Chemists in small water and process laboratories still run many colour reactions by hand. They need a portable sequential injection analyzer. It draws carrier, sample and reagent one after another into a holding line, then reverses the flow and sends the mixed zones past a light beam.

One person carries it between benches by one hand. The customer supplies the PC, lamp and spectrometer. The liquids are aqueous, including dilute acids and bases, at 15 to 35 °C indoors. The operator must be able to see bubbles where the lines meet, and must also be able to push in a sample from a hand syringe. Seepage must stay away from drives and electronics. A blocked line must stop the instrument without damage.

The maker is a small precision machine shop that builds to order. It has no budget for moulds or dies, and one fitter assembles each unit.

| Target | Value |
|---|---|
| Yearly volume | 60 |
| Volume metered without refilling | 1 mL nominal, within 1% |
| Smallest metered step | 0.5 µL or less |
| Time to deliver 1 mL | 1.5 s or less |
| Working pressure | 6.8 bar |
| Selectable lines | 6, one at a time |
| Volume shared by successive liquids at the selection point | 25 µL or less |
| Light path | 2 mm; about 10 mm after a change by the user |
| Seal life | 50,000 analyses |
| Size with handle and liquid fittings, without probes, tubes, syringes and vessels | 165 wide, 240 deep, 240 mm high |
| Mass with empty vessels | 4.5 kg or less |
| Supply | external 24 V DC, 50 W, 5.5 x 2.1 jack |
| Control | RS-232 on DE-9, with a socket for a further instrument |
| Liquid fittings | 1/4-28 flat-bottomed, 1/16 inch tube; one luer |
| Light fittings | 1/16 inch fibre probes, SMA 905 plugs |

# The design

## One millilitre in one stroke

Liquid must move both ways, at up to 6.8 bar, in steps of 0.5 µL. A hose pump loses on the step: with a 0.8 mm bore and 10 mm of hose squeezed under each roller, every roller leaves a 5 µL pulse. I take a glass syringe.

Its proportions follow from the height and step limits. A 60 mm stroke needs 30 mm more barrel and 30 mm more plunger travel. The encoder fills the room under the pump, so the handle's top rises from 213 to 273 mm. A 15 mm stroke needs 67 mm² of bore, so a 0.01 mm motor step moves 0.67 µL. A 6.5 mm bore (33.2 mm²) and a 30 mm stroke give 0.995 mL and 0.33 µL.

## Folding the drive behind the syringe

A motor in line under the screw, 48 mm long with 12 mm of encoder, also makes the case over 40 mm taller, past the limit. So the motor hangs behind the screw, and a toothed belt joins them at 1:1. The screw is Tr8x2, and a 1.8 degree step gives the 0.01 mm. At 27 mm/s it turns 13.5 times a second.

Pressure gives 0.68 MPa x 33.2 mm² = 23 N. With an estimated 9 N of seal drag, the plunger needs 32 N. It stands 49 mm from the guide rod and the nut 19 mm, and the two bushes are 24 mm apart. At a friction of 0.15 the nut's load grows by (1 + 0.3 x 49/24) / (1 + 0.3 x 19/24) = 1.3, to 41 N. For those 24 mm the carriage's tower goes on 12 mm below its body. Bushes 12 mm apart would raise the factor to 1.5 and make the stall pressure depend more on lubrication.

The controller sets the motor current for 57 N at the nut. That takes 57 N x 2 mm / (2π x 0.28) = 65 N mm, and the motor has about 150 N mm at speed. Two 625 bearings carry the screw. A wave washer loads them with 50 N, above the 41 N of normal work, so the screw does not shift when the plunger reverses.

## Keeping the push inside one frame

The valve above the syringe and the screw behind it pull against each other. Both sit on one milled aluminium frame, so the sheet-metal case carries only the pump's weight. Bent sheet would need separate bearing seats, aligned one by one.

## A blocked line

On a shut port the plunger stalls at (57/1.3 - 9) / 33.2 = 1.05 MPa, or 10.5 bar. With a third of the friction in the bushes and the syringe's seal, and the screw's unchanged, it reaches about 14.5 bar. The encoder sees the stall and ends the move. A relief valve would add a branch that holds old liquid, so I leave it out. The price is that safety rests on the current setting: at full current and low speed the motor can put 260 N on the nut, or up to 78 bar on the liquid. That could burst the glass, so before release the motor's pulley must get a slipping clutch that carries the 65 N mm but lets go before glass, valves or fittings fail, whatever the current. The model still lacks this clutch. Its slip torque has to be worked out from the pressure that each of these parts bears, with room for friction that changes as the clutch wears. The encoder sits on the screw's lower end, below a plate that also holds the wave washer: on the motor it would miss a slip of clutch or belt and let the motor run on.

## The pump's own valve

The pump must draw from the holding coil and also push into it, so check valves cannot serve. A conical PTFE plug in a PPSU body joins the syringe to either of two ports. A 40 N spring seats it on 14.1 mm² of projected area, which gives 2.8 MPa, and it follows wear. At a friction of 0.1 the taper takes about 0.14 N m to turn. The geared can-stack motor gives 25 N mm x 15 x 0.75 = 0.28 N m.

## Six lines through one groove

Six solenoid valves in a row, 16 mm apart on a 1 mm gallery, would share 80 x 0.785 = 63 µL. A rotor pressed on a flat face needs one groove of 4.2 µL. With the centre hole and the throat up to the coil's tube, the shared volume is about 17 µL.

Eight disc springs press the rotor with 215 N. On its 12.8 mm face that is 1.7 MPa, above the stall pressure. At a friction of 0.2 it takes 215 N x 0.2 x 4.3 mm = 0.18 N m to turn. The geared motor gives 0.25 x 5.18 x 0.9 = 1.17 N m, over six times that, as a reserve for a rotor that sticks after standing.

## A manifold one can see through

The face belongs to a clear acrylic disc, 58 mm across and 15 mm thick, which also holds the channels and the flow cell. PEEK would resist solvents but hide bubbles, and the brief's liquids are aqueous. Channels lie in two layers, 6 and 9.5 mm from the face, because some cross. Most tubes stop where the channel narrows to 1 mm, 7 to 8 mm from the centre.

Two fibre probes face each other 2 mm apart. A side port meets the cell 10 mm from the waste channel. The user exchanges the waste tube and that port's rod and draws one probe back, and the liquid runs along 10 mm of light.

Three screws hold the disc. At 0.1 N m each gives about 167 N against 72 N from the springs, and a washer spreads it to 8 MPa. The acrylic settles, so the screws are tightened again after a day.

Both valves have a drain that opens in front of the case, ahead of bearings and drives.

## Shapes this shop can make sixty times

At 60 a year nothing earns a mould. Panels are laser-cut, and all but the rear one are bent: painted 1.2 mm steel for base, lid and sides, and 1.5 mm stainless for front and rear. Bent corners vary, so the M4 corner screws pass through 5.2 mm holes. The front plate's flanges stand forward and carry holes for tying tubes.

Aluminium frame, carriage, bearing plate, encoder plate, clamp ring and selector bracket are milled, with the bores that must line up cut in one clamping where possible. Valve parts, couplings and syringe metalwork are turned. The manifold is turned, milled, drilled in a jig, polished and annealed. Dowels and reamed pilots set each valve's drive on its axis, so the fitter adjusts nothing there.

Motors, gearboxes, screw, bearings, glass, probes, tube nuts and springs are bought.

## Power and leads

The 24 V supply passes a 2.5 A fuse and a rocker switch, which cuts all drives, to a board on the floor. This board feeds the pump and selector boards and joins both serial sockets to them. Motor, sensor, encoder and board-supply plugs differ in their number of poles; the pump board's two motor plugs are alike, but sit at opposite ends of the board. No lead flexes in use.

## Building it and getting back in

The pump is built on the bench, where the screw is turned down through its nut from above, and screwed to the left side, which then goes onto the base. The right side, feet and lid follow. The selector is built on the front plate and goes in with it; the rear plate closes the case. Syringe, pump valve and tubes come last.

The syringe unscrews by hand once its thumb screw is out. The pump valve then pulls forward after two screws. A new selector rotor takes longer: the pump valve and the front plate come off, and the spring preload is slackened first.

## Against the brief

- **Volume and step:** the step is met, 0.33 µL against 0.5. The 0.995 mL is 0.5% low and the bore's tolerance takes 0.3%, so the screw's lead error must be held within the last 0.2%. The controller must take up the nut's backlash after each reversal.
- **Delivery:** 1.1 s at full speed, plus ramps; to be tested with liquid.
- **Pressure:** the drive has the force, 41 N needed and 57 N set; sealing is to be tested.
- **Blocked line:** not met until the slipping clutch is worked out and fitted, then to be tested on a shut port, at full current too; there is no relief valve.
- **Lines and shared volume:** met, six and about 17 µL.
- **Light path:** 2 mm met. For the 10 mm the tips stand 11 to 12 mm apart, so unless the buyer agrees, the side port must move 1 to 2 mm closer, which needs slimmer nuts, as the two heads now clear each other by only 0.5 mm; the arrangement is to be tested.
- **Seal life:** the rotor should lose about 5 µm in 50,000 turns. Plug and plunger tip are to be tested. The tip slides 3 km in that life, so a wear sum must first settle its grade of PTFE.
- **Size:** met, 147 x 210 x 213 mm against 165 x 240 x 240.
- **Mass:** met, 3.7 kg against 4.5, on one handle.
- **Supply:** open. Both boards at their limits together would draw 2.1 A, or 50.4 W. In the working cycle plunger and valves move in turn, but the controllers must enforce that. The case's heat at 35 °C is to be worked out.
- **Control and fittings:** met. The luer line's outlet is plugged, so the operator must push the hand syringe while the pump draws, and the first 0.1 mL goes to waste.
- **Seepage and visibility:** drains and clear manifold provided. A leak past the plunger tip could follow the arm to the screw, so the arm needs a drip edge. Acrylic rules out organic solvents. The wetted plastics and glass bear dilute acids and bases, but hydrochloric acid attacks the probes' 316 steel, so the buyer must name the acids, and for that one the probes need PEEK sheaths.
- **Yearly volume:** no moulds or dies needed; the shop's and fitter's hours for 60 are to be worked out.

design.py (build123d, millimetres) builds the pieces and their assembly, and ends with product, the parts list, where each made piece names the folder of its shop programs. Its other words: bodies: what moves as one, the first standing still; joins: how the copies of a body hold; joints: a tree, each at 0 in the pose drawn; couples: gears, screws, belts and cables; cables: drawn only; order: each copy with the way it comes from, and how far; show: about six seconds of the product at work; beside: lies by the product; yearly: how many are made in a year; spec: the ratings, loads, sizes and flows of such a product; drives: what moves each axis; tools: tool points with their payload; unit: two parts of one bought reducer or screw. Part 1 of 4:

FILE: design.py
"""Portable sequential injection analyzer: a syringe pump with its three-port valve, and a six-port selector under a clear manifold."""

from collections import namedtuple
from math import cos, radians, sin, tan

from build123d import *


UP, DOWN, LEFT, RIGHT, FORE, AFT = (0, 0, 1), (0, 0, -1), (-1, 0, 0), (1, 0, 0), (0, -1, 0), (0, 1, 0)
ON = (Align.CENTER, Align.CENTER, Align.MIN)
BREAK, LEAD_IN = 0.3, 0.5
PITCH = {2: 0.4, 2.5: 0.45, 3: 0.5, 4: 0.7, 5: 0.8}
CLEAR = {2: 2.4, 2.5: 2.9, 3: 3.4}
CLINCH_HOLE = {2.5: 4.2, 3: 4.2, 4: 5.4}
DEEP_TAP, SHORT_TAP, LONG_TAP = (7.5, 9), (5.7, 7), (11, 13)  # blind M3 holes: depth of the thread and of the drill
PIN_HOLE, PIN_TIGHT, PIN_SLIP = 1.98, 1.95, 2.1  # for 2 mm pins: tight in metal, tight in plastic, and sliding
LOCATOR_D, LOCATOR_L, LOCATOR_TIGHT, LOCATOR_SLIP, PILOT_FIT = 3, 8, 2.98, 3.02, 0.02  # dowels and pilots that set each valve's drive on its axis


def polar(r, angle):
    return r * cos(radians(angle)), r * sin(radians(angle))


def corners(x, y):
    return [(i * x, j * y) for i in (-1, 1) for j in (-1, 1)]


# Case
WIDTH, DEPTH, HEIGHT = 127, 152, 172
FOOT_D, FOOT_H, FOOT_WEB = 16, 9, 4
FOOT_BUSH_D, FOOT_RECESS, FOOT_RUBBER = 4.6, 7, 3.5
TOP = FOOT_H + HEIGHT
PLATE_T, SHEET_T, BRACKET_T, COVER_T = 1.5, 1.2, 2, 1  # every bend's inside radius is one thickness
NOTCH_R = 2
BODY_DEPTH, SIDE_HEIGHT = DEPTH - 2 * PLATE_T, HEIGHT - 2 * SHEET_T
LID_LEG, SIDE_LEG = 12.5, 22
SIDE_NOTCHES = [(11.8, 1.5), (3, 3.4)]  # clear the legs of lid and base and their nuts
CORNER_IN = 6.5
CORNER_HOLE = 5.2  # on M4: leaves 1.2 of pitch for the bends of the sides and four coats of powder
CORNER_SPOTS = corners(WIDTH / 2 - CORNER_IN, HEIGHT / 2 - CORNER_IN)
PANEL_SPOTS = [(WIDTH / 2 + x, y) for x in (-48, 48) for y in (18, 143)]  # lid screws above, feet below
EDGE_SPOTS = [(WIDTH / 2 + x, 9.5) for x in (-54, 54)]
FLANGE_OUT, FLANGE_LEG, FLANGE_NOTCH, FLANGE_START, FLANGE_R, RELIEF = 1.5, 12.5, 4, 45, 1.5, 1.5
TIE_D, TIE_PITCH, TIE_HOLES, TIE_RISE = 3.5, 12.2, 9, 7.75
WINDOW_W, WINDOW_H, WINDOW_R, WINDOW_Z = 38, 116, 4, 107.5
HANDLE_D, HANDLE_SPAN, HANDLE_H, HANDLE_R, HANDLE_TAP = 6.35, 127, 32, 10, (9, 11)
HANDLE_SPOTS = [(WIDTH / 2, DEPTH / 2 + y * HANDLE_SPAN / 2) for y in (-1, 1)]
VENT_L, VENT_W, VENT_PITCH, VENTS = 60, 3, 7, 5
BASE_VENT_AT, REAR_VENT_AT = (WIDTH / 2, 60), (WIDTH / 2, 150)
JACK_AT, FUSE_AT, SWITCH_AT, SERIAL_SPOTS = (102, 42), (102, 68), (102, 98), [(66, 76), (66, 98)]
JACK_HOLE, FUSE_HOLE, SWITCH_HOLE = 8.2, 12.2, (19.2, 12.9)
SERIAL_HOLE, SERIAL_SPAN = (19.4, 11), 25  # DE-9 cut-out
STANDOFF_H = 8

# Liquid ports: flat-bottomed 1/4-28 UNF for 1/16 inch tube; their depth is that of the fittings, which are finger tight
PORT_D, PORT_PITCH, PORT_DRILL, PORT_RUNOUT, PORT_SUNK = 6.35, 0.907, 5.5, 1.4, 2
TUBE_D, CHANNEL_PAST = 1.6, 0.2
PROBE_D, CHANNEL_D = 1.59, 1.65  # 1/16 inch steel tube or rod, and the channel in which it or a tube slides
THROAT_D = 1  # narrower than a tube, which stops in front of it
NUT_D, NUT_HEAD, NUT_SHANK, LONG_SHANK, FERRULE_D = 9.5, 10, 10, 13.5, 4.8
# angle: of the axis; offset: to its left of the centre; start, floor, mouth: along it; level: its height in the piece
Port = namedtuple("Port", "angle offset start floor mouth level")

# Pump: x from the syringe's axis, y rearward from the black face, z up from the frame's lower end
PUMP = Vector(27.7, PLATE_T, 31)
FRAME_LEFT, FRAME_RIGHT, FRAME_H = SHEET_T - PUMP.X, 22.5, 137
FRAME_D, FACE_T, RAIL_D, LEDGE, SHOULDER, BAY_W, BAY_R = 47, 5.5, 27, 8, 71, 33, 8.5
RAIL_H, RAIL_STEP = 144.5, 6.5  # the rails rise behind the lid's leg
SYRINGE_Y, VALVE_Z, ARM_Z, STROKE = -10, 117, 39, 30
SCREW_Y, ROD_Y, MOTOR_Y, WALL_X = 20, 39, 70, 19.5
SLOT_W, SLOT_ENDS, SLOT_R = 10, (19, 59), 2
SIGHT_AT, SIGHT_SIZE, SIGHT_R = (23, 44), (24, 34), 6  # opening for greasing the screw
FRAME_FIXINGS = [(10, 29), (38, 29), (38, 58), (12, 131), (12, 141)]
ROD_D, BUSH_WALL, BUSH_L = 8, 1, 8
BEARING_BORE, BEARING_D, BEARING_W, BEARING_LIP = 5, 16, 5, 13  # 625
BEARING_SEAT = 4.8  # the upper bearing stands proud, so that its retainer clamps the outer ring
WAVE_D, WAVE_BORE, WAVE_STRIP, WAVE_FITTED, WAVE_FREE = 15.8, 12.8, 0.3, 2.4, 3.6  # three waved turns under the lower bearing: 50 N, more than the nut's thrust at the rated pressure
SPRING_STRIP, SPRING_BITE = 0.2, 0.3  # wave springs are drawn reaching so far into their seats
SCREW_D, SCREW_LEAD, SCREW_END = 8, 2, 101  # Tr8x2; its ends are turned below the core of 5.5
LEAD_NUT_D, LEAD_NUT_HOLE, LEAD_NUT_L, LEAD_FLANGE_D, LEAD_FLANGE_T = 10.2, 10.3, 11.5, 22, 3.5
LEAD_NUT_SPOTS = [polar(8, a) for a in (45, 135, 225, 315)]
ARM_W, ARM_H, CARRIAGE_W, CARRIAGE_H, CARRIAGE_STEP, CARRIAGE_R = 8, 7, 24, 20, 12, 2.5
TOWER_L, TOWER_DROP, ARM_R = 15, 12, 4.5  # the tower goes on below the carriage, which sets its bushes 24 apart
CARRIAGE_FRONT = FACE_T + ARM_R  # the arm's root fillets end behind the slot
DECK_T, DECK_END, DECK_WING, DECK_R, DECK_PLAY = 8, 94, 30.5, 3, 0.06  # the bearing plate
DECK_SPOTS = [(x, y) for x in (-WALL_X, WALL_X) for y in (35, 43.5)]
RETAINER_SIZE, RETAINER_SPOTS = (32, 20), [(-12.5, 0), (12.5, 0)]
ENCODER_PLATE_SIZE, ENCODER_PLATE_T, ENCODER_PLATE_SPOTS = (45, 28), 5, corners(18.5, 10.5)
SCREW_TAIL = ENCODER_PLATE_T + 9  # the screw goes on below the frame, through the plate and into the encoder
NEMA_SIDE, NEMA_SPAN, NEMA_PILOT, NEMA_SHAFT = 42.3, 31, 22, 5  # NEMA 17 face
PILOT_PLAY, TENSION = 0.2, 1
PLUNGER_MOTOR_L, SELECTOR_MOTOR_L, ENCODER_H, ENCODER_SPAN = 48, 40, 12, 19
PULLEY_TEETH, PULLEY_D, PULLEY_HUB, PULLEY_L, PULLEY_SET, SPACER_L = 20, 12.2, 16, 13, 10.5, 2  # 2 mm pitch
BEARING_TOP = SHOULDER + DECK_T - BEARING_SEAT + BEARING_W
PULLEY_Z = BEARING_TOP + SPACER_L
FLAT_DEPTH = 0.5

# Pump valve and its drive
VALVE_D, VALVE_T, VALVE_SCREW_X, VALVE_FLOOR = 28, 17.5, 10.5, 6.5
VALVE_SPIGOT_D, VALVE_SPIGOT, SPIGOT_PLAY, VALVE_RECESS_D, VALVE_RECESS, DRAIN_D = 16, 6.4, 0.04, 12, 5, 1.6
PLUG_D, PLUG_TAPER, PLUG_TIP, PLUG_TAKE_UP, PASSAGE_D = 6, 1 / 6, 14.5, 0.8, 1.6  # its diameter at the ports; it sinks into the taper as it wears
SQUARE, SQUARE_L, SQUARE_R, SQUARE_KEY_R, SQUARE_GRIP = 8, 4.5, 1.25, 2.5, 0.04  # the head of the plug, shut in its steel cap: 4 MPa on its flats at 0.14 N m
PLUG_CAP_D, PLUG_NECK_D, PLUG_NECK_L, PLUG_WASHER = 11.6, 7.9, 5, (8, 11, 0.5)
PLUG_SPRING_BORE, PLUG_SPRING_FITTED, PLUG_SPRING_FREE = 8.8, 2.4, 4.3  # 40 N, or 2.8 MPa on the taper, which then turns with 0.14 N m
CLIP_D, CLIP_BORE, CLIP_T, CLIP_GROOVE, CLIP_EDGE, CLIP_GAP = 12.8, 10, 0.6, 0.7, 1, 3.5
NOSE_D, BLADE_T, BLADE_L, BLADE_IN, BLADE_OFFSET, BLADE_PLAY = 8, 2.4, 5, 4.5, 1, 0.3  # off centre, so that the plug goes on one way only
VALVE_PORTS = {name: Port(angle, PLUG_D / 2 * sin(radians(hole - angle)), 0, VALVE_FLOOR, VALVE_D / 2, -SYRINGE_Y)
               for name, angle, hole in (("coil", 60, 30), ("carrier", 120, 150), ("syringe", 270, 270))}
PLUG_PASSAGE = (30, 270)
DISC_D, DISC_T, NOTCH_W, INDEX_W, NOTCH_ROOT = 31, 1, 2, 4, 12  # position discs
VALVE_HUB_D, VALVE_HUB, VALVE_DISC_Y, VALVE_SET_Y, VALVE_SHAFT_D, VALVE_SHAFT_END = 14, (8.5, 24), 13, 19.5, 6, 13
GEARHEAD_D, GEARHEAD_L, GEARHEAD_OFFSET, GEARHEAD_BOSS, VALVE_MOTOR_D, VALVE_MOTOR_L, VALVE_RATIO = 37, 22, 7, 12, 35, 21, 15
GEARHEAD_SPOTS = [(x, y + GEARHEAD_OFFSET) for x, y in (polar(15.5, a) for a in (30, 150, 210, 330))]
MOUNT_W, MOUNT_ENDS, MOUNT_ARCH = 48, (-17.5, 21), (26, 5.5)
MOUNT_SPOTS = [(x, z) for x in (-WALL_X, WALL_X) for z in (-13, 16.5)]
MOUNT_DOWELS, MOUNT_DOWEL_HOLE = [(-WALL_X, -7.5), (WALL_X, 11)], (6.5, 7.5)  # depth of the reamer and of the drill

# Syringe, 1 mL
BARREL_D, BARREL_BORE, BARREL_L = 9, 6.5, 40
CAP_D, CAP_L, CAP_FLOOR, CAP_NECK, CAP_STUB, CAP_RELIEF = 11, 9, 1.5, 5, 7.5, 1.5
PORT_SEAL_D, PORT_SEAL_T = 5.3, 0.5  # the PTFE washer on the port's floor: 14 MPa with the cap at 0.25 N m
LINER_D, LINER_PLUG, LINER_GRIP, LINER_SEAL = 3, 1.5, 0.06, 0.03  # so much larger than the cap's bore, and than the glass
CAP_Z, CAP_THREAD = VALVE_Z - VALVE_FLOOR - PORT_SEAL_T - CAP_STUB, CAP_STUB + PORT_SEAL_T - PORT_SUNK
PLUNGER_D, PLUNGER_L = 4.5, 31
EYE_PEG_D, EYE_PEG_L = 2.47, 3.2
EYE_D, EYE_FLATS, EYE_ENDS, EYE_HOLE, EYE_BORE = 7, 5, (-4, 5), 3.2, 2.5
TIP_L, TIP_SKIRT_D, TIP_SKIRT, TIP_WAIST, TIP_LIP, TIP_LIPS = 8.5, 5.8, 3.2, 5.4, 0.3, (4.5, 6.7)
TIP_BORE, TIP_DEPTH, STEM_D, SEAL_GRIP = 4.4, 7.9, 4, 0.02  # only the skirt grips the rod, whose stem stands clear of the wall; the lips are so much larger than the glass
ORING_BORE, ORING_CORD, ORING_GROOVE = 3, 1, 1.4  # one under each lip, 80 Shore, 25 N; new, both lips bear with 85 N in all and drag 9 N at most
THUMB_D, THUMB_T, THUMB_COLLAR_D, THUMB_COLLAR, THUMB_SHANK, THUMB_PLAIN, WASHER_T = 11, 5, 6, 2.5, 10.5, 3, 0.5
ARM_END = SYRINGE_Y + EYE_FLATS / 2

# Selector: z toward the viewer from the sealing face
SELECTOR = Vector(101, -31, 125)
MANIFOLD_D, MANIFOLD_T, MANIFOLD_FLAT, FLAT_ANGLE = 58, 15, 25.5, 150
HOLE_R, HOLE_D, STOPS = 4.5, 1, 6
HOLE_SHORT = 0.1  # the drill's point ends inside the channel
LOW, HIGH = 6, 9.5  # the two layers of channels
CELL_OFFSET, PORT_FLOOR, CELL_FLOOR, FLAT_FLOOR, WINDOW_PORT, LIGHT_PATH = 11, 21, 19.5, 17.5, 7.75, 2
PROBE_SEAT, PROBE_SEAT_D = 26, 6.6  # starts the tap where a port meets the rim at a slant
MANIFOLD_SPOTS, MANIFOLD_HOLE, MANIFOLD_WASHER_D = [polar(14, a) for a in (90, 210, 330)], 3.2, 6
TUBE_SEAT, WASTE_SEAT = 7, 13  # where a channel narrows to its throat and stops the tube: short of the holes of the sealing face, and short of the cell
DOWEL_SPOTS, DOWEL_D, DOWEL_OUT = [polar(11, a) for a in (60, 240)], 2, 2


def fed(angle, hole, level=LOW, floor=PORT_FLOOR, mouth=MANIFOLD_D / 2):
    """A port whose channel starts over one of the six holes of the sealing face."""
    start, offset = polar(HOLE_R, hole - angle)
    return Port(angle, offset, start, floor, mouth, level)


PORTS = {
    "coil": Port(35, 0, 0, PORT_FLOOR, MANIFOLD_D / 2, HIGH),
    "reagent": fed(0, 60),
    "luer": fed(-15, 0),
    "luer outlet": fed(-75, 0),
    "sample": fed(-105, 300),
    "carrier": fed(240, 240),
    "waste": fed(FLAT_ANGLE, 180, floor=FLAT_FLOOR, mouth=MANIFOLD_FLAT),
    "window": Port(FLAT_ANGLE, -WINDOW_PORT, CELL_OFFSET, FLAT_FLOOR, MANIFOLD_FLAT, LOW),
    "spare": fed(105, 120, HIGH),
    "upper probe": Port(FLAT_ANGLE - 90, CELL_OFFSET, -1, CELL_FLOOR, MANIFOLD_D / 2, LOW),
    "lower probe": Port(FLAT_ANGLE + 90, -CELL_OFFSET, -1, CELL_FLOOR, MANIFOLD_D / 2, LOW),
}
SEATS = {name: WASTE_SEAT if name == "waste" else TUBE_SEAT for name in PORTS if name != "window" and "probe" not in name}
LONG_ROD, SHORT_ROD = 36, 31
BLANKED = {"spare": PORT_FLOOR - TUBE_SEAT, "luer outlet": PORT_FLOOR - TUBE_SEAT, "window": 5.6}  # how far each blanking rod fills its channel
STATOR_HOLES = [(0, 0, HIGH)] + [(*polar(HOLE_R, a), HIGH if a == 120 else LOW) for a in range(0, 360, 360 // STOPS)]
BODY_D, BODY_L, PLATE_HOLE = 34, PLATE_T - SELECTOR.Y, 36
BODY_RIM = 1  # the chamfer that rings the rotor behind the clear manifold
BODY_BORE, BODY_RECESS, BODY_DRAIN, SPIGOT_D, SPIGOT_L, KEY_R = 15, (17, 3.4), 2.4, 22, 9, 14
ROTOR_D, ROTOR_FACE_D, ROTOR_T, GROOVE_DEPTH, GROOVE_ANGLE = 14.8, 12.8, 4, 0.8, 180
ROTOR_PINS = [polar(4.5, a) for a in (270, 60)]  # not opposite, so that the rotor goes on one way only
SHAFT_D, SHAFT_HEAD_D, SHAFT_HEAD, SHAFT_L = 6, 14, 5, 52
CROSS_PIN_AT, CROSS_PIN_L, CROSS_PIN_SHORT = 49, 12, 4.5  # only its short end fits the closed end of the coupling's slot
THRUST_T, SPRING_D, SPRING_T, SPRINGS, SPRING_FITTED = 5, 12.5, 0.5, 8, 5.4  # DIN 2093 B 12.5 in series, 6.8 free: 215 N, or 1.7 MPa on the rotor's face
PRELOAD_D, PRELOAD_PITCH, PRELOAD_RELIEF_D, PRELOAD_RELIEF, BODY_THREAD = 16, 1, 14.4, 2, 12
PRELOAD_PILOT_D, PRELOAD_PILOT, PRELOAD_RUN_IN = BODY_BORE - 0.04, 9.5, 2.5
PRELOAD_HEAD_D, PRELOAD_HEAD, PRELOAD_FLATS, PRELOAD_FLATS_L = 19, 5, 15, 3.5
PRELOAD_Z = ROTOR_T + SHAFT_HEAD + THRUST_T + SPRING_FITTED
PRELOAD_L = BODY_L + SPIGOT_L + PRELOAD_HEAD - PRELOAD_Z
PRELOAD_THREAD = (PRELOAD_PILOT + PRELOAD_RUN_IN, PRELOAD_L - PRELOAD_HEAD - PRELOAD_RELIEF)
RING_W, RING_H, RING_T, RING_R, RING_SLIT, RING_TONGUE, CLAMP_V, CLAMP_L = 44, 58, 8, 3, 3, 18, 14.5, 30
RING_SPOTS, CLAMP_TAP, RING_COUNTERBORE = corners(13.5, 24.5), (CLAMP_L + 1, CLAMP_L + 3), (6, 3.3)
BRACKET_H, BRACKET_BACK, BRACKET_WEB, BRACKET_BORE, BRACKET_R, BRACKET_ACCESS = 42, 44, 4, 35, 2, 6
BRACKET_SPOTS, BRACKET_DOWELS = [(-17.5, -12), (17.5, -12), (17.5, 12)], [(-14, -17.5), (14, 17.5)]  # none on the ring's tongue
BRACKET_DOWEL_OUT, BRACKET_DOWEL_HOLE = 3, (4, 5)
GEARBOX_D, GEARBOX_L, GEARBOX_SHAFT_D, GEARBOX_SHAFT, SELECTOR_RATIO = 36, 28, 8, 16, 5.18
GEARBOX_SPOTS = [polar(14, a) for a in (45, 135, 225, 315)]
COUPLING_D, COUPLING_Y, COUPLING_L, COUPLING_STEP, COUPLING_SLOT, COUPLING_DISC, COUPLING_SET = 16, 18, 21, 9, (2.25, 6.5), 8, 15
COUPLING_BORE = SHAFT_D + 0.3
SELECTOR_SENSOR_Y = COUPLING_Y + COUPLING_DISC + DISC_T / 2

# Boards, with the middles of their sockets and the number of poles, which keys them: sensor 3, motor 4, supply 5, encoder 6
BOARD_T, BOARD_R, BOARD_HOLE, PLUG_H = 1.6, 2, 3.2, 11.5
Board = namedtuple("Board", "size holes sockets")
PUMP_BOARD = Board((56, 110), corners(24, 50), {"supply": (12, -37, 5), "plunger motor": (-9, -48, 4), "encoder": (9, -48, 6), "valve motor": (-9, 48, 4), "valve sensor": (9, 48, 3)})
SELECTOR_BOARD = Board((70, 56), corners(31, 24), {"supply": (-17, 22, 5), "motor": (0, 22, 4), "sensor": (17, 22, 3)})
POWER_BOARD = Board((64, 40), corners(28, 16), {"inlet": (17, 14, 2), "host": (3, 14, 3), "link": (-13, 14, 3), "pump": (-13, -14, 5), "selector": (13, -14, 5)})
SENSOR_BOARD = Board((22, 34), [(0, -13), (0, 13)], {"lead": (0, 6, 3)})
SENSOR_WINDOW, SENSOR_R, VALVE_SENSOR_Y = (16, 16), 2, 14
PUMP_BOARD_AT, CARRIER_SIZE, CARRIER_X = (7, 73), (60, 114), 10
MODULE_AT, POWER_BOARD_AT = (73, 52), (60, 124)
COVER_SIZE, COVER_LEG, COVER_NOTCH, SPACER_H = (78, 58), 18, (50, 14), 14

# Holding coil, probes and vessels
CORE_D, CORE_WALL, CORE_L, CORE_X = 10, 2, 38, 72
COIL_X, COIL_PITCH, COIL_TURNS, COIL_Y = 77.5, 1.7, 15.5, -10.5
COIL_R = (CORE_D + TUBE_D) / 2 - 0.04  # wound tight
COIL_Z = TOP + FLANGE_OUT + COIL_R + TUBE_D / 2
TIE_W, TIE_T, TIE_X = 2.5, 1, WIDTH / 2 + 2 * TIE_PITCH
LONG_PROBE, SHORT_PROBE, SLEEVE_D, SLEEVE_L = 71, 62.5, 3.8, 13
BOOT_D, BOOT_R, BOOT_BEND, FIBRE_D = 4.8, 120, 20, 3.8
LUER_L, LUER_SEAT, HAND_SYRINGE_D, HAND_SYRINGE_L, HAND_SYRINGE_FILL = 24, 8, 6.6, 70, 18
TICKS, TICK_START, TICK_PITCH, TICK_W, TICK_DEPTH = 21, 3, 2.88, 0.4, 0.15  # one for each 0.05 mL
NUT_RIBS = 28
BOTTLE_D, BOTTLE_H, BOTTLE_NECK, BOTTLE_CAP, BOTTLE_SPOTS = 50, 92, 22, (27, 16), [(-58, 0), (167, -36)]
VIAL_D, VIAL_H, VIAL_NECK, VIAL_CAP, VIAL_SPOTS = 26.5, 56, 22, (25.5, 15), [(147, -93), (174.5, -96)]
LID_T, FEED_X = 1.5, 5.5

# Where the panels and the units lie
FRONT = Plane((WIDTH / 2, PLATE_T, FOOT_H + HEIGHT / 2), x_dir=RIGHT, z_dir=FORE)
REAR = Plane((WIDTH / 2, DEPTH, FOOT_H + HEIGHT / 2), x_dir=RIGHT, z_dir=FORE)
LID = Plane((WIDTH / 2, DEPTH / 2, TOP), x_dir=AFT, z_dir=DOWN)
BASE = Plane((WIDTH / 2, DEPTH / 2, FOOT_H), x_dir=AFT, z_dir=UP)
LEFT_SIDE = Plane((0, DEPTH / 2, FOOT_H + HEIGHT / 2), x_dir=UP, z_dir=RIGHT)
RIGHT_SIDE = Plane((WIDTH, DEPTH / 2, FOOT_H + HEIGHT / 2), x_dir=UP, z_dir=LEFT)
VALVE = Plane(PUMP + (0, 0, VALVE_Z), x_dir=RIGHT, z_dir=FORE)
SEAL = Plane(SELECTOR, x_dir=RIGHT, z_dir=FORE)
BRACKET = SEAL.offset(SELECTOR.Y - BRACKET_BACK)
CARRIER = Plane(PUMP + (PUMP_BOARD_AT[0], DECK_END, PUMP_BOARD_AT[1]), x_dir=LEFT, z_dir=AFT)
MODULE = Plane((WIDTH, *MODULE_AT), x_dir=FORE, z_dir=LEFT)
POWER = Plane((*POWER_BOARD_AT, FOOT_H), x_dir=RIGHT, z_dir=UP)
VALVE_SENSOR = Plane(PUMP + (FRAME_RIGHT, VALVE_SENSOR_Y, VALVE_Z), x_dir=AFT, z_dir=RIGHT)
SELECTOR_SENSOR = Plane((SELECTOR.X - RING_W / 2, SELECTOR_SENSOR_Y, SELECTOR.Z), x_dir=AFT, z_dir=LEFT)


def on(plane, point):
    """Where a point of the product lies on a panel."""
    return tuple(plane.to_local_coords(Vector(point)))[:2]


def at(plane, *point):
    return plane.from_local_coords(Vector(*point))


def along(port, distance):
    """The point on a port's axis at that distance."""
    (x, y), (u, v) = polar(distance, port.angle), polar(port.offset, port.angle + 90)
    return Vector(x + u, y + v, port.level)


def outward(port):
    return Vector(*polar(1, port.angle), 0)


# Features

def hole(start, way, d, depth, point=False):
    """A hole from start along way, with a flat floor or a 118 degree drill's point."""
    with Locations(Plane(start, z_dir=way)):
        Cylinder(d / 2, depth, align=ON, mode=Mode.SUBTRACT)
        if point:
            with Locations((0, 0, depth)):
                Cone(d / 2, 0, d / 2 / tan(radians(59)), align=ON, mode=Mode.SUBTRACT)


def tapped(start, way, depths=DEEP_TAP):
    hole(start, way, 3 - PITCH[3], depths[1], point=True)
    hole(start, way, 3, depths[0])


def lead_in(start, way, d, size=LEAD_IN):
    with Locations(Plane(start, z_dir=way)):
        Cone(d / 2 + size, d / 2 - size, 2 * size, align=ON, mode=Mode.SUBTRACT)


def reamed(start, way, d, depths):
    hole(start, way, round(d - 0.2, 1), depths[1], point=True)
    hole(start, way, d, depths[0])
    lead_in(start, way, d, BREAK)


def pierce(spots, d, thickness, z=0):
    for x, y in spots:
        hole((x, y, z), UP, d, thickness)


def liquid_port(port):
    depth = port.mouth - port.floor
    hole(along(port, port.floor), outward(port), PORT_DRILL, depth)
    hole(along(port, port.floor + PORT_RUNOUT), outward(port), PORT_D, depth)


def section(*outline):
    """Half the section of a round piece, from its corners (diameter, z)."""
    with BuildSketch(Plane.XZ) as half:
        with BuildLine():
            Polyline([(d / 2, z) for d, z in outline], close=True)
        make_face()
    return half.sketch


def solid(outline):
    """The section of a round piece without a bore."""
    return section((0, outline[0][1]), *outline, (0, outline[-1][1]))


def channel(width, leg, t):
    """A U of sheet, its web on z = 0."""
    with BuildSketch(Plane.XZ) as profile:
        with Locations((0, leg)):
            RectangleRounded(width, 2 * leg, 2 * t)
            RectangleRounded(width - 2 * t, 2 * (leg - t), t, mode=Mode.SUBTRACT)
        Rectangle(width, leg, align=(Align.CENTER, Align.MIN), mode=Mode.INTERSECT)
    return profile.sketch


def vents(centre, rotation=0):
    with BuildSketch() as slots:
        with Locations(Location(centre, rotation)):
            with GridLocations(0, VENT_PITCH, 1, VENTS):
                SlotOverall(VENT_L, VENT_W)
    return slots.sketch


def notches(count):
    """The notches of a position disc; the wide one marks home."""
    with BuildSketch() as cuts:
        for k in range(count):
            width = NOTCH_W if k else INDEX_W
            with Locations(Rot(0, 0, 360 * k / count) * Pos(DISC_D / 2, 0)):
                SlotOverall(DISC_D - 2 * NOTCH_ROOT, width)
    return cuts.sketch


# Case

TIE_ROW = [(k - TIE_HOLES // 2) * TIE_PITCH for k in range(TIE_HOLES)]
SIDE_TIE_ROW = [(FLANGE_START - FLANGE_NOTCH) / 2 + y for y in TIE_ROW]
CLAMP_RING_SPOTS = [on(FRONT, at(SEAL, x, y)) for x, y in RING_SPOTS]


def front_face():
    """What stays flat of the front plate, with the reliefs at the ends of its three flanges."""
    edge = 2 * PLATE_T - FLANGE_OUT
    with BuildSketch() as face:
        Rectangle(WIDTH, HEIGHT)
        with Locations((0, HEIGHT / 2)):
            Rectangle(WIDTH, 2 * edge, mode=Mode.SUBTRACT)
        for side in (-1, 1):
            with Locations((side * WIDTH / 2, HEIGHT / 2)):
                Rectangle(2 * edge, 2 * (HEIGHT - FLANGE_START), mode=Mode.SUBTRACT)
                Rectangle(2 * FLANGE_NOTCH, 2 * FLANGE_NOTCH, mode=Mode.SUBTRACT)
            with Locations((side * WIDTH / 2, FLANGE_START - HEIGHT / 2 - RELIEF / 2)):
                SlotOverall(2 * (edge + RELIEF), RELIEF, mode=Mode.SUBTRACT)
        with Locations(on(FRONT, (PUMP.X, 0, WINDOW_Z))):
            RectangleRounded(WINDOW_W, WINDOW_H, WINDOW_R, mode=Mode.SUBTRACT)
        with Locations(on(FRONT, SELECTOR)):
            Circle(PLATE_HOLE / 2, mode=Mode.SUBTRACT)
        with Locations(CLAMP_RING_SPOTS):
            Circle(CLEAR[3] / 2, mode=Mode.SUBTRACT)
    return face.sketch


def make_front_plate():
    """Three flanges stand forward; tubes and coil are tied to their holes."""
    across, high = WIDTH + 2 * FLANGE_OUT, HEIGHT + 2 * FLANGE_OUT
    with BuildPart() as plate:
        extrude(Pos(0, FLANGE_START - HEIGHT / 2) * channel(across, FLANGE_LEG, PLATE_T), HEIGHT - FLANGE_START - FLANGE_NOTCH, dir=AFT)
        Box(across - 4 * PLATE_T, high, PLATE_T, align=ON, mode=Mode.SUBTRACT)
        with BuildPart():
            extrude(Rot(0, 0, 90) * channel(high, FLANGE_LEG, PLATE_T), WIDTH / 2 - FLANGE_NOTCH, both=True)
            split(bisect_by=Plane((0, high / 2 - 2 * PLATE_T, 0), z_dir=AFT))
        fillet(plate.edges().group_by(Axis.Z)[-1].group_by(SortBy.LENGTH)[0], FLANGE_R)
        extrude(front_face(), PLATE_T, dir=UP)
        for x in TIE_ROW:
            hole((x, high / 2, TIE_RISE), FORE, TIE_D, PLATE_T)
        for y in SIDE_TIE_ROW:
            hole((-across / 2, y, TIE_RISE), RIGHT, TIE_D, across)
        pierce(CORNER_SPOTS, CORNER_HOLE, PLATE_T)
    return plate.part


def make_rear_plate():
    with BuildPart() as plate:
        with BuildSketch():
            RectangleRounded(WIDTH, HEIGHT, 1)
            with Locations(on(REAR, (SWITCH_AT[0], 0, SWITCH_AT[1]))):
                Rectangle(*SWITCH_HOLE, mode=Mode.SUBTRACT)
            for (x, z), d in ((JACK_AT, JACK_HOLE), (FUSE_AT, FUSE_HOLE)):
                with Locations(on(REAR, (x, 0, z))):
                    Circle(d / 2, mode=Mode.SUBTRACT)
            with Locations([on(REAR, (x, 0, z)) for x, z in SERIAL_SPOTS]):
                RectangleRounded(*SERIAL_HOLE, 3, mode=Mode.SUBTRACT)
                with GridLocations(SERIAL_SPAN, 0, 2, 1):
                    Circle(BOARD_HOLE / 2, mode=Mode.SUBTRACT)
            add(vents(on(REAR, (REAR_VENT_AT[0], 0, REAR_VENT_AT[1]))), mode=Mode.SUBTRACT)
        extrude(amount=PLATE_T)
        pierce(CORNER_SPOTS, CORNER_HOLE, PLATE_T)
    return plate.part


# The holes of each panel's web: (spots, diameter)
LID_HOLES = [([on(LID, p) for p in PANEL_SPOTS + HANDLE_SPOTS], CLEAR[3]), ([on(LID, p) for p in EDGE_SPOTS], CLEAR[2.5])]
BASE_HOLES = [([on(BASE, p) for p in PANEL_SPOTS], CLEAR[3]), ([on(BASE, at(POWER, *p)) for p in POWER_BOARD.holes], CLINCH_HOLE[3])]
LEFT_HOLES = [([on(LEFT_SIDE, PUMP + (0, y, z)) for y, z in FRAME_FIXINGS], CLEAR[3])]
RIGHT_HOLES = [([on(RIGHT_SIDE, at(MODULE, *p)) for p in SELECTOR_BOARD.holes], CLINCH_HOLE[3])]
LEG_NUTS = [(x, y, CORNER_IN) for x, y in corners(BODY_DEPTH / 2, WIDTH / 2 - CORNER_IN)]


def side_nuts(plane):
    """Where the clinch nuts sit on the outside of a side's two legs."""
    spots = [(x, y, z) for x, y in PANEL_SPOTS for z in (FOOT_H + SHEET_T, TOP - SHEET_T)] + [(x, y, TOP - SHEET_T) for x, y in EDGE_SPOTS]
    return [p for p in (plane.to_local_coords(Vector(s)) for s in spots) if p.Z < SIDE_LEG]


def tray(holes):
    extrude(channel(BODY_DEPTH, LID_LEG, SHEET_T), WIDTH / 2, both=True)
    for spots, d in holes:
        pierce(spots, d, SHEET_T)
    for x, y, z in LEG_NUTS:
        hole((x, y, z), (-x, 0, 0), CLINCH_HOLE[4], SHEET_T)


def side(plane, holes):
    extrude(channel(SIDE_HEIGHT, SIDE_LEG, SHEET_T), BODY_DEPTH / 2, both=True)
    with Locations(corners(SIDE_HEIGHT / 2, BODY_DEPTH / 2)):
        for long, deep in SIDE_NOTCHES:
            Box(2 * long, 2 * deep, SIDE_LEG, align=ON, mode=Mode.SUBTRACT)
    for spots, d in holes:
        pierce(spots, d, SHEET_T)
    for p in side_nuts(plane):
        hole(p, (-p.X, 0, 0), CLINCH_HOLE[3], SHEET_T)


def make_lid():
    with BuildPart() as lid:
        tray(LID_HOLES)
    return lid.part


def make_base():
    with BuildPart() as base:
        tray(BASE_HOLES)
        extrude(vents(on(BASE, BASE_VENT_AT), 90), SHEET_T, dir=UP, mode=Mode.SUBTRACT)
    return base.part


def make_left_side():
    with BuildPart() as panel:
        side(LEFT_SIDE, LEFT_HOLES)
    return panel.part


def make_right_side():
    with BuildPart() as panel:
        side(RIGHT_SIDE, RIGHT_HOLES)
    return panel.part


def make_handle():
    half, rise = HANDLE_SPAN / 2, HANDLE_H - HANDLE_D / 2
    with BuildPart() as handle:
        with BuildLine(Plane.YZ):
            FilletPolyline((-half, 0), (-half, rise), (half, rise), (half, 0), radius=HANDLE_R)
        with BuildSketch():
            with Locations((0, -half)):
                Circle(HANDLE_D / 2)
        sweep()
        for y in (-half, half):
            tapped((0, y, 0), UP, HANDLE_TAP)
    return handle.part


# Pump

def make_pump_frame():
    """The black face, with a bay for the carriage behind it and two rails for the valve's drive."""
    with BuildPart() as frame:
        with BuildSketch(Plane.YZ.offset(FRAME_LEFT)):
            Polygon((0, 0), (FRAME_D, 0), (FRAME_D, SHOULDER), (RAIL_D, SHOULDER), (RAIL_D, RAIL_H), (RAIL_STEP, RAIL_H), (RAIL_STEP, FRAME_H), (0, FRAME_H), align=None)
        extrude(amount=FRAME_RIGHT - FRAME_LEFT)
        with BuildSketch(Plane.XZ.offset(-FACE_T)):
            with Locations((0, LEDGE + FRAME_H)):
                RectangleRounded(BAY_W, 2 * FRAME_H, BAY_R)
        extrude(amount=-FRAME_D, mode=Mode.SUBTRACT)
        with BuildSketch(Plane.XZ):
            with Locations((0, sum(SLOT_ENDS) / 2)):
                RectangleRounded(SLOT_W, SLOT_ENDS[1] - SLOT_ENDS[0], SLOT_R)
        extrude(amount=-FACE_T, mode=Mode.SUBTRACT)
        with BuildSketch(Plane.YZ.offset(BAY_W / 2)):
            with Locations((VALVE_SENSOR_Y, VALVE_Z)):
                RectangleRounded(*SENSOR_WINDOW, SENSOR_R)
            with Locations(SIGHT_AT):
                RectangleRounded(*SIGHT_SIZE, SIGHT_R)
        extrude(amount=FRAME_RIGHT, mode=Mode.SUBTRACT)
        # the valve's seat, and the dowels of its drive
        hole((0, 0, VALVE_Z), AFT, VALVE_SPIGOT_D, FACE_T)
        lead_in((0, 0, VALVE_Z), AFT, VALVE_SPIGOT_D)
        for x, z in MOUNT_DOWELS:
            reamed((x, RAIL_D, VALVE_Z + z), FORE, LOCATOR_TIGHT, MOUNT_DOWEL_HOLE)
        for x in (-VALVE_SCREW_X, VALVE_SCREW_X):
            hole((x, 0, VALVE_Z), AFT, 2.5, FACE_T)
        # the floating bearing, the guide rod and its set screw
        for y, d in ((SCREW_Y, BEARING_D), (ROD_Y, ROD_D)):
            hole((0, y, 0), UP, d, LEDGE)
            lead_in((0, y, 0), UP, d)
        hole((0, FRAME_D, LEDGE / 2), FORE, 3, FRAME_D - ROD_Y)
        for y, z in FRAME_FIXINGS:
            tapped((FRAME_LEFT, y, z), RIGHT, SHORT_TAP)
        for x, y in ENCODER_PLATE_SPOTS:
            tapped((x, SCREW_Y + y, 0), UP, SHORT_TAP)
        for x, y in DECK_SPOTS:
            tapped((x, y, SHOULDER), DOWN)
        for x, z in MOUNT_SPOTS:
            tapped((x, RAIL_D, VALVE_Z + z), FORE)
        for _, z in SENSOR_BOARD.holes:
            hole((FRAME_RIGHT, VALVE_SENSOR_Y, VALVE_Z + z), LEFT, 3, FRAME_RIGHT - BAY_W / 2)
    return frame.part


def carriage_outline():
    rear, half, arm = ROD_Y + TOWER_L / 2, CARRIAGE_W / 2, ARM_W / 2
    with BuildSketch() as outline:
        Polygon((arm, ARM_END), (arm, CARRIAGE_FRONT), (half, CARRIAGE_FRONT), (half, rear), (-half, rear), (-half, CARRIAGE_FRONT), (-arm, CARRIAGE_FRONT), (-arm, ARM_END), align=None)
        fillet(outline.vertices().filter_by(lambda v: v.Y == CARRIAGE_FRONT and abs(v.X) == arm), ARM_R)
        fillet(outline.vertices().filter_by(lambda v: abs(v.X) == half), CARRIAGE_R)
    return outline.sketch


def make_carriage():
    """The arm reaches through the face to the plunger; the tower runs on the guide rod, and its flat ends are the stops, 0.5 past each end of the stroke."""
    with BuildPart() as carriage:
        extrude(carriage_outline(), CARRIAGE_H)
        for y, z in ((ROD_Y - TOWER_L / 2, CARRIAGE_STEP), (CARRIAGE_FRONT, ARM_H)):
            with Locations((0, y, z)):
                Box(2 * CARRIAGE_W, FRAME_D, CARRIAGE_H, align=(Align.CENTER, Align.MAX, Align.MIN), mode=Mode.SUBTRACT)
        hole((0, SCREW_Y, 0), UP, LEAD_NUT_HOLE, CARRIAGE_STEP)
        lead_in((0, SCREW_Y, CARRIAGE_STEP), DOWN, LEAD_NUT_HOLE, BREAK)
        pierce([(x, SCREW_Y + y) for x, y in LEAD_NUT_SPOTS], 3, CARRIAGE_STEP)
        with Locations((0, ROD_Y, -TOWER_DROP)):
            Cylinder(TOWER_L / 2, TOWER_DROP, align=ON)
        hole((0, ROD_Y, -TOWER_DROP), UP, ROD_D + 2 * BUSH_WALL, TOWER_DROP + CARRIAGE_H)
        lead_in((0, ROD_Y, -TOWER_DROP), UP, ROD_D + 2 * BUSH_WALL, BREAK)
        lead_in((0, ROD_Y, CARRIAGE_H), DOWN, ROD_D + 2 * BUSH_WALL, BREAK)
        tapped((0, ARM_END, ARM_H / 2), AFT)
    return carriage.part


def deck_outline():
    tongue = (BAY_W - DECK_PLAY) / 2
    with BuildSketch() as outline:
        Polygon((tongue, FACE_T), (tongue, DECK_WING), (FRAME_RIGHT, DECK_WING), (FRAME_RIGHT, DECK_END), (-FRAME_RIGHT, DECK_END),
                (-FRAME_RIGHT, DECK_WING), (-tongue, DECK_WING), (-tongue, FACE_T), align=None)
        fillet(outline.vertices().filter_by(lambda v: abs(v.Y - DECK_WING) < 0.1 and abs(v.X) < BAY_W / 2), DECK_R)
        fillet(outline.vertices().filter_by(lambda v: abs(v.X) == FRAME_RIGHT or v.Y == FACE_T), 1)
    return outline.sketch


def make_bearing_plate():
    """Carries the screw's fixed bearing, the rod's upper end and the motor, which slides to tension the belt."""
    with BuildPart() as plate:
        extrude(deck_outline(), DECK_T)
        with BuildSketch():
            with Locations((0, MOTOR_Y)):
                SlotCenterToCenter(2 * TENSION, NEMA_PILOT + PILOT_PLAY, rotation=90)
                with GridLocations(NEMA_SPAN, NEMA_SPAN, 2, 2):
                    SlotCenterToCenter(2 * TENSION, CLEAR[3], rotation=90)
        extrude(amount=DECK_T, mode=Mode.SUBTRACT)
        hole((0, SCREW_Y, 0), UP, BEARING_LIP, DECK_T)
        for y, d, depth in ((SCREW_Y, BEARING_D, BEARING_SEAT), (ROD_Y, ROD_D, DECK_T)):
            hole((0, y, DECK_T), DOWN, d, depth)
            lead_in((0, y, DECK_T), DOWN, d, BREAK)
        pierce(DECK_SPOTS, CLEAR[3], DECK_T)
        pierce([(x, SCREW_Y) for x, _ in RETAINER_SPOTS], 3, DECK_T)
        for x in (-CARRIER_X, CARRIER_X):
            tapped((x, DECK_END, DECK_T / 2), FORE)
    return plate.part


def make_retainer():
    with BuildPart() as retainer:
        with BuildSketch():
            RectangleRounded(*RETAINER_SIZE, 4)
            Circle(BEARING_LIP / 2, mode=Mode.SUBTRACT)
            with Locations(RETAINER_SPOTS):
                Circle(CLEAR[3] / 2, mode=Mode.SUBTRACT)
        extrude(amount=PLATE_T)
    return retainer.part


def make_encoder_plate():
    """Holds the wave washer under the lower bearing, and carries the encoder."""
    with BuildPart() as plate:
        with BuildSketch():
            RectangleRounded(*ENCODER_PLATE_SIZE, 3)
        extrude(amount=ENCODER_PLATE_T)
        pierce([(0, 0)], BEARING_LIP, ENCODER_PLATE_T)
        pierce([(0, -ENCODER_SPAN / 2), (0, ENCODER_SPAN / 2)], 2, ENCODER_PLATE_T)
        pierce(ENCODER_PLATE_SPOTS, CLEAR[3], ENCODER_PLATE_T)
    return plate.part


def mount_outline():
    with BuildSketch() as outline:
        with Locations((0, sum(MOUNT_ENDS) / 2)):
            RectangleRounded(MOUNT_W, MOUNT_ENDS[1] - MOUNT_ENDS[0], 2)
        with Locations((0, MOUNT_ENDS[0])):
            RectangleRounded(MOUNT_ARCH[0], 2 * MOUNT_ARCH[1], 3, mode=Mode.SUBTRACT)
        with Locations(MOUNT_SPOTS + GEARHEAD_SPOTS):
            Circle(CLEAR[3] / 2, mode=Mode.SUBTRACT)
    return outline.sketch


def make_valve_mount():
    """Two dowels locate it on the frame, and a reamed hole the gearhead's boss."""
    with BuildPart() as mount:
        extrude(mount_outline(), BRACKET_T)
        for spots, d in (([(0, 0)], GEARHEAD_BOSS + PILOT_FIT), (MOUNT_DOWELS, LOCATOR_SLIP)):
            pierce(spots, d, BRACKET_T)
    return mount.part


CARRIER_SPOTS = [on(CARRIER, PUMP + (x, 0, SHOULDER + DECK_T / 2)) for x in (-CARRIER_X, CARRIER_X)]


def make_board_carrier():
    with BuildPart() as carrier:
        with BuildSketch():
            RectangleRounded(*CARRIER_SIZE, 3)
        extrude(amount=BRACKET_T)
        pierce(PUMP_BOARD.holes, CLINCH_HOLE[3], BRACKET_T)
        pierce(CARRIER_SPOTS, CLEAR[3], BRACKET_T)
    return carrier.part


# Round pieces. An outline lists (diameter, z) from the lower end to the upper.

def taper(z):
    """A point of the cone in which the plug seals."""
    return PLUG_D - (z + SYRINGE_Y) * PLUG_TAPER, z


VALVE_OUTLINE = [(VALVE_SPIGOT_D - 2 * LEAD_IN, -VALVE_SPIGOT), (VALVE_SPIGOT_D - SPIGOT_PLAY, LEAD_IN - VALVE_SPIGOT), (VALVE_SPIGOT_D - SPIGOT_PLAY, 0),
                 (VALVE_D, 0), (VALVE_D, VALVE_T - LEAD_IN), (VALVE_D - 2 * LEAD_IN, VALVE_T)]
VALVE_BORE = [(VALVE_RECESS_D + 2 * BREAK, -VALVE_SPIGOT), (VALVE_RECESS_D, BREAK - VALVE_SPIGOT), (VALVE_RECESS_D, VALVE_RECESS), (taper(VALVE_RECESS)[0] + 2 * BREAK, VALVE_RECESS),
              taper(VALVE_RECESS + BREAK), taper(PLUG_TIP + PLUG_TAKE_UP + 0.2)]
CLIP_Z, VALVE_DRAIN, THROAT_L = CLIP_EDGE - VALVE_SPIGOT, VALVE_RECESS - 1, VALVE_FLOOR - 1.5


def make_valve_body():
    """What seeps past the plug leaves by the drain, in front of the frame."""
    with BuildPart() as body:
        revolve(solid(VALVE_OUTLINE))
        revolve(solid(VALVE_BORE), mode=Mode.SUBTRACT)
        hole((0, 0, CLIP_Z), UP, CLIP_D, CLIP_GROOVE)
        for port in VALVE_PORTS.values():
            liquid_port(port)
            hole(along(port, port.floor), -outward(port), THROAT_D, THROAT_L)
        hole((0, -VALVE_RECESS_D / 2 + 1, VALVE_DRAIN), FORE, DRAIN_D, VALVE_D / 2)
        pierce([(-VALVE_SCREW_X, 0), (VALVE_SCREW_X, 0)], CLEAR[2.5], VALVE_T)
    return body.part


PLUG_HEAD = VALVE_RECESS - PLUG_TAKE_UP
PLUG_BACK, PLUG_SEAT = PLUG_HEAD - SQUARE_L, CLIP_Z + CLIP_T + PLUG_SPRING_FITTED + PLUG_WASHER[2]
PLUG_OUTLINE = [taper(PLUG_HEAD), taper(PLUG_TIP - BREAK), (taper(PLUG_TIP)[0] - 2 * BREAK, PLUG_TIP)]


def drive_square(grow=0):
    """One corner is rounder than the others, so that plug and cap meet one way only."""
    with BuildSketch() as square:
        Rectangle(SQUARE + grow, SQUARE + grow)
        key, *others = square.vertices().sort_by_distance((SQUARE, SQUARE))
        fillet(others, SQUARE_R + grow / 2)
        fillet(square.vertices().sort_by_distance(key)[0], SQUARE_KEY_R + grow / 2)
    return square.sketch


def make_valve_plug():
    """Its passage joins two ports 120 degrees apart; its square head is pressed into the steel cap. Of a filled PTFE that bears wear"""
    with BuildPart() as plug:
        extrude(Pos(0, 0, PLUG_BACK) * drive_square(SQUARE_GRIP), SQUARE_L, dir=UP)
        chamfer(plug.edges().group_by(Axis.Z)[0], BREAK)
        revolve(solid(PLUG_OUTLINE))
        for angle in PLUG_PASSAGE:
            hole((*polar(PLUG_D, angle), -SYRINGE_Y), polar(-1, angle), PASSAGE_D, PLUG_D + CHANNEL_PAST, point=True)
    return plug.part


PLUG_NECK = PLUG_SEAT - PLUG_NECK_L
PLUG_CAP_OUTLINE = [(PLUG_NECK_D - 2 * BREAK, PLUG_NECK), (PLUG_NECK_D, PLUG_NECK + BREAK), (PLUG_NECK_D, PLUG_SEAT), (PLUG_CAP_D, PLUG_SEAT), (PLUG_CAP_D, PLUG_HEAD)]
PLUG_SLOT = (BLADE_T + BLADE_PLAY, BLADE_IN + BREAK)


def make_plug_cap():
    """The slot in its neck takes the coupling's blade, and its shoulder the spring, through a thrust washer."""
    half, deep = PLUG_SLOT[0] / 2, PLUG_SLOT[1]
    with BuildPart() as cap:
        revolve(solid(PLUG_CAP_OUTLINE))
        extrude(Pos(0, 0, PLUG_BACK) * drive_square(), SQUARE_L, dir=UP, mode=Mode.SUBTRACT)
        with BuildSketch(Plane.YZ):
            with Locations((BLADE_OFFSET, PLUG_NECK)):
                Polygon((half + LEAD_IN, 0), (half, LEAD_IN), (half, deep), (-half, deep), (-half, LEAD_IN), (-half - LEAD_IN, 0), align=None)
        extrude(amount=PLUG_NECK_D, both=True, mode=Mode.SUBTRACT)
    return cap.part


BLADE_ROOT = PLUG_NECK + BLADE_IN - BLADE_L
VALVE_COUPLING_OUTLINE = [(VALVE_HUB_D - 1, -VALVE_HUB[1]), (VALVE_HUB_D, LEAD_IN - VALVE_HUB[1]), (VALVE_HUB_D, -VALVE_DISC_Y - DISC_T), (DISC_D, -VALVE_DISC_Y - DISC_T),
                          (DISC_D, -VALVE_DISC_Y), (VALVE_HUB_D, -VALVE_DISC_Y), (VALVE_HUB_D, -VALVE_HUB[0]), (NOSE_D, -VALVE_HUB[0]),
                          (NOSE_D, BLADE_ROOT + BLADE_L - LEAD_IN), (NOSE_D - 1, BLADE_ROOT + BLADE_L)]
VALVE_COUPLING_BORE = VALVE_HUB[1] - VALVE_SHAFT_END + 0.5


def make_valve_coupling():
    """The blade meets the plug's cap after the valve's spigot has entered its seat; wrongly turned, it holds the valve off by the reach of its screws."""
    half = BLADE_T / 2
    with BuildPart() as coupling:
        revolve(solid(VALVE_COUPLING_OUTLINE))
        with BuildSketch(Plane.YZ):
            with Locations((BLADE_OFFSET, BLADE_ROOT)):
                Rectangle(2 * NOSE_D, BLADE_L, align=(Align.CENTER, Align.MIN))
                Polygon((half, 0), (half, BLADE_L - LEAD_IN), (half - LEAD_IN, BLADE_L), (LEAD_IN - half, BLADE_L), (-half, BLADE_L - LEAD_IN), (-half, 0), align=None, mode=Mode.SUBTRACT)
        extrude(amount=NOSE_D, both=True, mode=Mode.SUBTRACT)
        extrude(Pos(0, 0, -VALVE_DISC_Y) * notches(3), DISC_T, dir=DOWN, mode=Mode.SUBTRACT)
        hole((0, 0, -VALVE_HUB[1]), UP, VALVE_SHAFT_D - 0.2, VALVE_COUPLING_BORE + 0.5, point=True)
        hole((0, 0, -VALVE_HUB[1]), UP, VALVE_SHAFT_D, VALVE_COUPLING_BORE)
        lead_in((0, 0, -VALVE_HUB[1]), UP, VALVE_SHAFT_D, BREAK)
        hole((0, 0, -VALVE_SET_Y), AFT, 3, VALVE_HUB_D)
    return coupling.part


CAP_OUTLINE = [(CAP_D - 2 * BREAK, -CAP_L), (CAP_D, BREAK - CAP_L), (CAP_D, -LEAD_IN), (CAP_D - 1, 0), (CAP_NECK, 0), (CAP_NECK, CAP_RELIEF), (PORT_D, CAP_RELIEF),
               (PORT_D, CAP_THREAD - 0.7), (CAP_NECK, CAP_THREAD), (CAP_NECK, CAP_STUB - BREAK), (CAP_NECK - 2 * BREAK, CAP_STUB)]
CAP_BORE = BARREL_D + 0.1


def make_syringe_cap():
    """Its 1/4-28 stub presses a washer on the floor of the valve's lower port; the barrel is bonded into it. The fingers turn it by a fine knurl"""
    with BuildPart() as cap:
        revolve(solid(CAP_OUTLINE))
        hole((0, 0, -CAP_L), UP, CAP_BORE, CAP_L - CAP_FLOOR)
        hole((0, 0, -CAP_L), UP, LINER_D, CAP_L + CAP_STUB)
    return cap.part


LINER_END, LINER_PLUG_D, LINER_STEM_D = -CAP_FLOOR - LINER_PLUG, BARREL_BORE + LINER_SEAL, LINER_D + LINER_GRIP

LINER_OUTLINE = [(LINER_PLUG_D - 2 * BREAK, LINER_END), (LINER_PLUG_D, LINER_END + BREAK), (LINER_PLUG_D, -CAP_FLOOR), (LINER_STEM_D, -CAP_FLOOR),
                 (LINER_STEM_D, CAP_STUB - BREAK), (LINER_STEM_D - 2 * BREAK, CAP_STUB)]


def make_cap_liner():
    """Plugs the glass and lines the cap as far as the washer, which keeps the liquid off the steel and the bond."""
    with BuildPart() as liner:
        revolve(solid(LINER_OUTLINE))
        hole((0, 0, LINER_END), UP, THROAT_D, CAP_STUB - LINER_END)
    return liner.part


ROD_END, ROD_NECK = PLUNGER_L + TIP_DEPTH, PLUNGER_L + TIP_SKIRT
PLUNGER_OUTLINE = [(EYE_PEG_D - 2 * BREAK, -EYE_PEG_L), (EYE_PEG_D, BREAK - EYE_PEG_L), (EYE_PEG_D, 0), (PLUNGER_D, 0),
                   (PLUNGER_D, ROD_NECK - BREAK), (STEM_D, ROD_NECK), (STEM_D, ROD_END - BREAK), (STEM_D - 2 * BREAK, ROD_END)]
ORING_GROOVES = [(PLUNGER_L + z - ORING_GROOVE / 2, PLUNGER_L + z + ORING_GROOVE / 2) for z in TIP_LIPS]


def make_plunger_rod():
    """The peg is bonded into the eye; under the tip's skirt the rod is knurled, so that the tip follows it on the drawing stroke."""
    with BuildPart() as rod:
        revolve(solid(PLUNGER_OUTLINE))
        for low, high in ORING_GROOVES:
            revolve(section((ORING_BORE, low), (PLUNGER_D, low), (PLUNGER_D, high), (ORING_BORE, high)), mode=Mode.SUBTRACT)
    return rod.part


EYE_OUTLINE = [(EYE_D - 1, EYE_ENDS[0]), (EYE_D, EYE_ENDS[0] + LEAD_IN), (EYE_D, EYE_ENDS[1] - LEAD_IN), (EYE_D - 1, EYE_ENDS[1])]


def make_plunger_eye():
    with BuildPart() as eye:
        revolve(solid(EYE_OUTLINE))
        Box(2 * EYE_D, EYE_FLATS, 2 * EYE_D, mode=Mode.INTERSECT)
        hole((0, 0, EYE_ENDS[0]), UP, EYE_BORE, EYE_ENDS[1] - EYE_ENDS[0])
        lead_in((0, 0, EYE_ENDS[1]), DOWN, EYE_BORE, BREAK)
        hole((0, -EYE_FLATS, 0), AFT, EYE_HOLE, 2 * EYE_FLATS)
    return eye.part


TIP_D = BARREL_BORE + SEAL_GRIP
TIP_RAMP = (TIP_D - TIP_WAIST) / 2
TIP_OUTLINE = [(TIP_SKIRT_D, 0), (TIP_SKIRT_D, TIP_SKIRT - (TIP_SKIRT_D - TIP_WAIST) / 2), (TIP_WAIST, TIP_SKIRT),
               *[point for z in TIP_LIPS for point in ((TIP_WAIST, z - TIP_LIP / 2), (TIP_D, z - TIP_LIP / 2), (TIP_D, z + TIP_LIP / 2), (TIP_WAIST, z + TIP_LIP / 2 + TIP_RAMP))],
               (TIP_WAIST, TIP_L)]


def make_plunger_tip():
    """A thin cup; each of its two lips floats on an O-ring, well behind the floor, and has a ramp to enter the glass by."""
    with BuildPart() as tip:
        revolve(solid(TIP_OUTLINE))
        hole((0, 0, 0), UP, TIP_BORE, TIP_DEPTH)
        lead_in((0, 0, 0), UP, TIP_BORE, BREAK)
    return tip.part


THUMB_OUTLINE = [(2.2, -THUMB_SHANK), (3, 0.4 - THUMB_SHANK), (3, 0), (THUMB_COLLAR_D, 0), (THUMB_COLLAR_D, THUMB_COLLAR), (THUMB_D - 1, THUMB_COLLAR), (THUMB_D, THUMB_COLLAR + LEAD_IN),
                 (THUMB_D, THUMB_COLLAR + THUMB_T - LEAD_IN), (THUMB_D - 1, THUMB_COLLAR + THUMB_T)]


def make_thumb_screw():
    """M3, with a knurled head."""
    with BuildPart() as screw:
        revolve(solid(THUMB_OUTLINE))
    return screw.part


# Selector

MANIFOLD_OUTLINE = [(MANIFOLD_D - 1, 0), (MANIFOLD_D, LEAD_IN), (MANIFOLD_D, MANIFOLD_T - LEAD_IN), (MANIFOLD_D - 1, MANIFOLD_T)]


def drillings(name):
    """From a port's floor inward, each as (start, diameter, depth). A tube's channel ends at its seat, the window's on the cell's axis; the others run a little past what they meet."""
    port = PORTS[name]
    end = port.start - CHANNEL_PAST * (name != "window")
    if name in SEATS:
        return [(port.floor, CHANNEL_D, port.floor - SEATS[name]), (SEATS[name], THROAT_D, SEATS[name] - end)]
    return [(port.floor, CHANNEL_D, port.floor - end)]


def make_manifold():
    """The selector's stator, with all of its channels and the flow cell. With the waste tube and the window's rod exchanged and the upper probe drawn back, the flow runs along 10 mm of light path."""
    with BuildPart() as manifold:
        revolve(solid(MANIFOLD_OUTLINE))
        split(bisect_by=Plane(polar(MANIFOLD_FLAT, FLAT_ANGLE), z_dir=polar(-1, FLAT_ANGLE)))
        for name, port in PORTS.items():
            liquid_port(port)
            if "probe" in name:
                hole(along(port, PROBE_SEAT), outward(port), PROBE_SEAT_D, MANIFOLD_D / 2)
            for start, d, depth in drillings(name):
                hole(along(port, start), -outward(port), d, depth, point="probe" not in name)
        for x, y, level in STATOR_HOLES:
            hole((x, y, 0), UP, HOLE_D, level - HOLE_SHORT, point=True)
        pierce(MANIFOLD_SPOTS, MANIFOLD_HOLE, MANIFOLD_T)
        for x, y in DOWEL_SPOTS:
            hole((x, y, 0), UP, PIN_SLIP, DOWEL_OUT + 0.5, point=True)
    return manifold.part


BODY_END = -BODY_L - SPIGOT_L
BODY_OUTLINE = [(SPIGOT_D - 1, BODY_END), (SPIGOT_D - 0.04, BODY_END + LEAD_IN), (SPIGOT_D - 0.04, -BODY_L), (BODY_D - 1, -BODY_L), (BODY_D, LEAD_IN - BODY_L), (BODY_D, -LEAD_IN), (BODY_D - 1, 0)]
DOWEL_IN, KEY_OUT = 6, 3


def make_selector_body():
    """What seeps past the rotor gathers in the recess and leaves by the drain below, before it reaches the bearing."""
    with BuildPart() as body:
        revolve(solid(BODY_OUTLINE))
        hole((0, 0, 0), DOWN, BODY_BORE, -BODY_END)
        hole((0, 0, 0), DOWN, *BODY_RECESS)
        lead_in((0, 0, 0), DOWN, BODY_RECESS[0], BODY_RIM)
        hole((0, 0, -BODY_DRAIN), FORE, DRAIN_D, BODY_D)
        hole((0, 0, BODY_END), UP, PRELOAD_D, BODY_THREAD)
        for x, y in MANIFOLD_SPOTS:
            tapped((x, y, 0), DOWN, LONG_TAP)
        for x, y in DOWEL_SPOTS:
            hole((x, y, 0), DOWN, PIN_TIGHT, DOWEL_IN + 0.5, point=True)
        hole((0, -KEY_R, -BODY_L), UP, PIN_SLIP, KEY_OUT + 0.5, point=True)
    return body.part
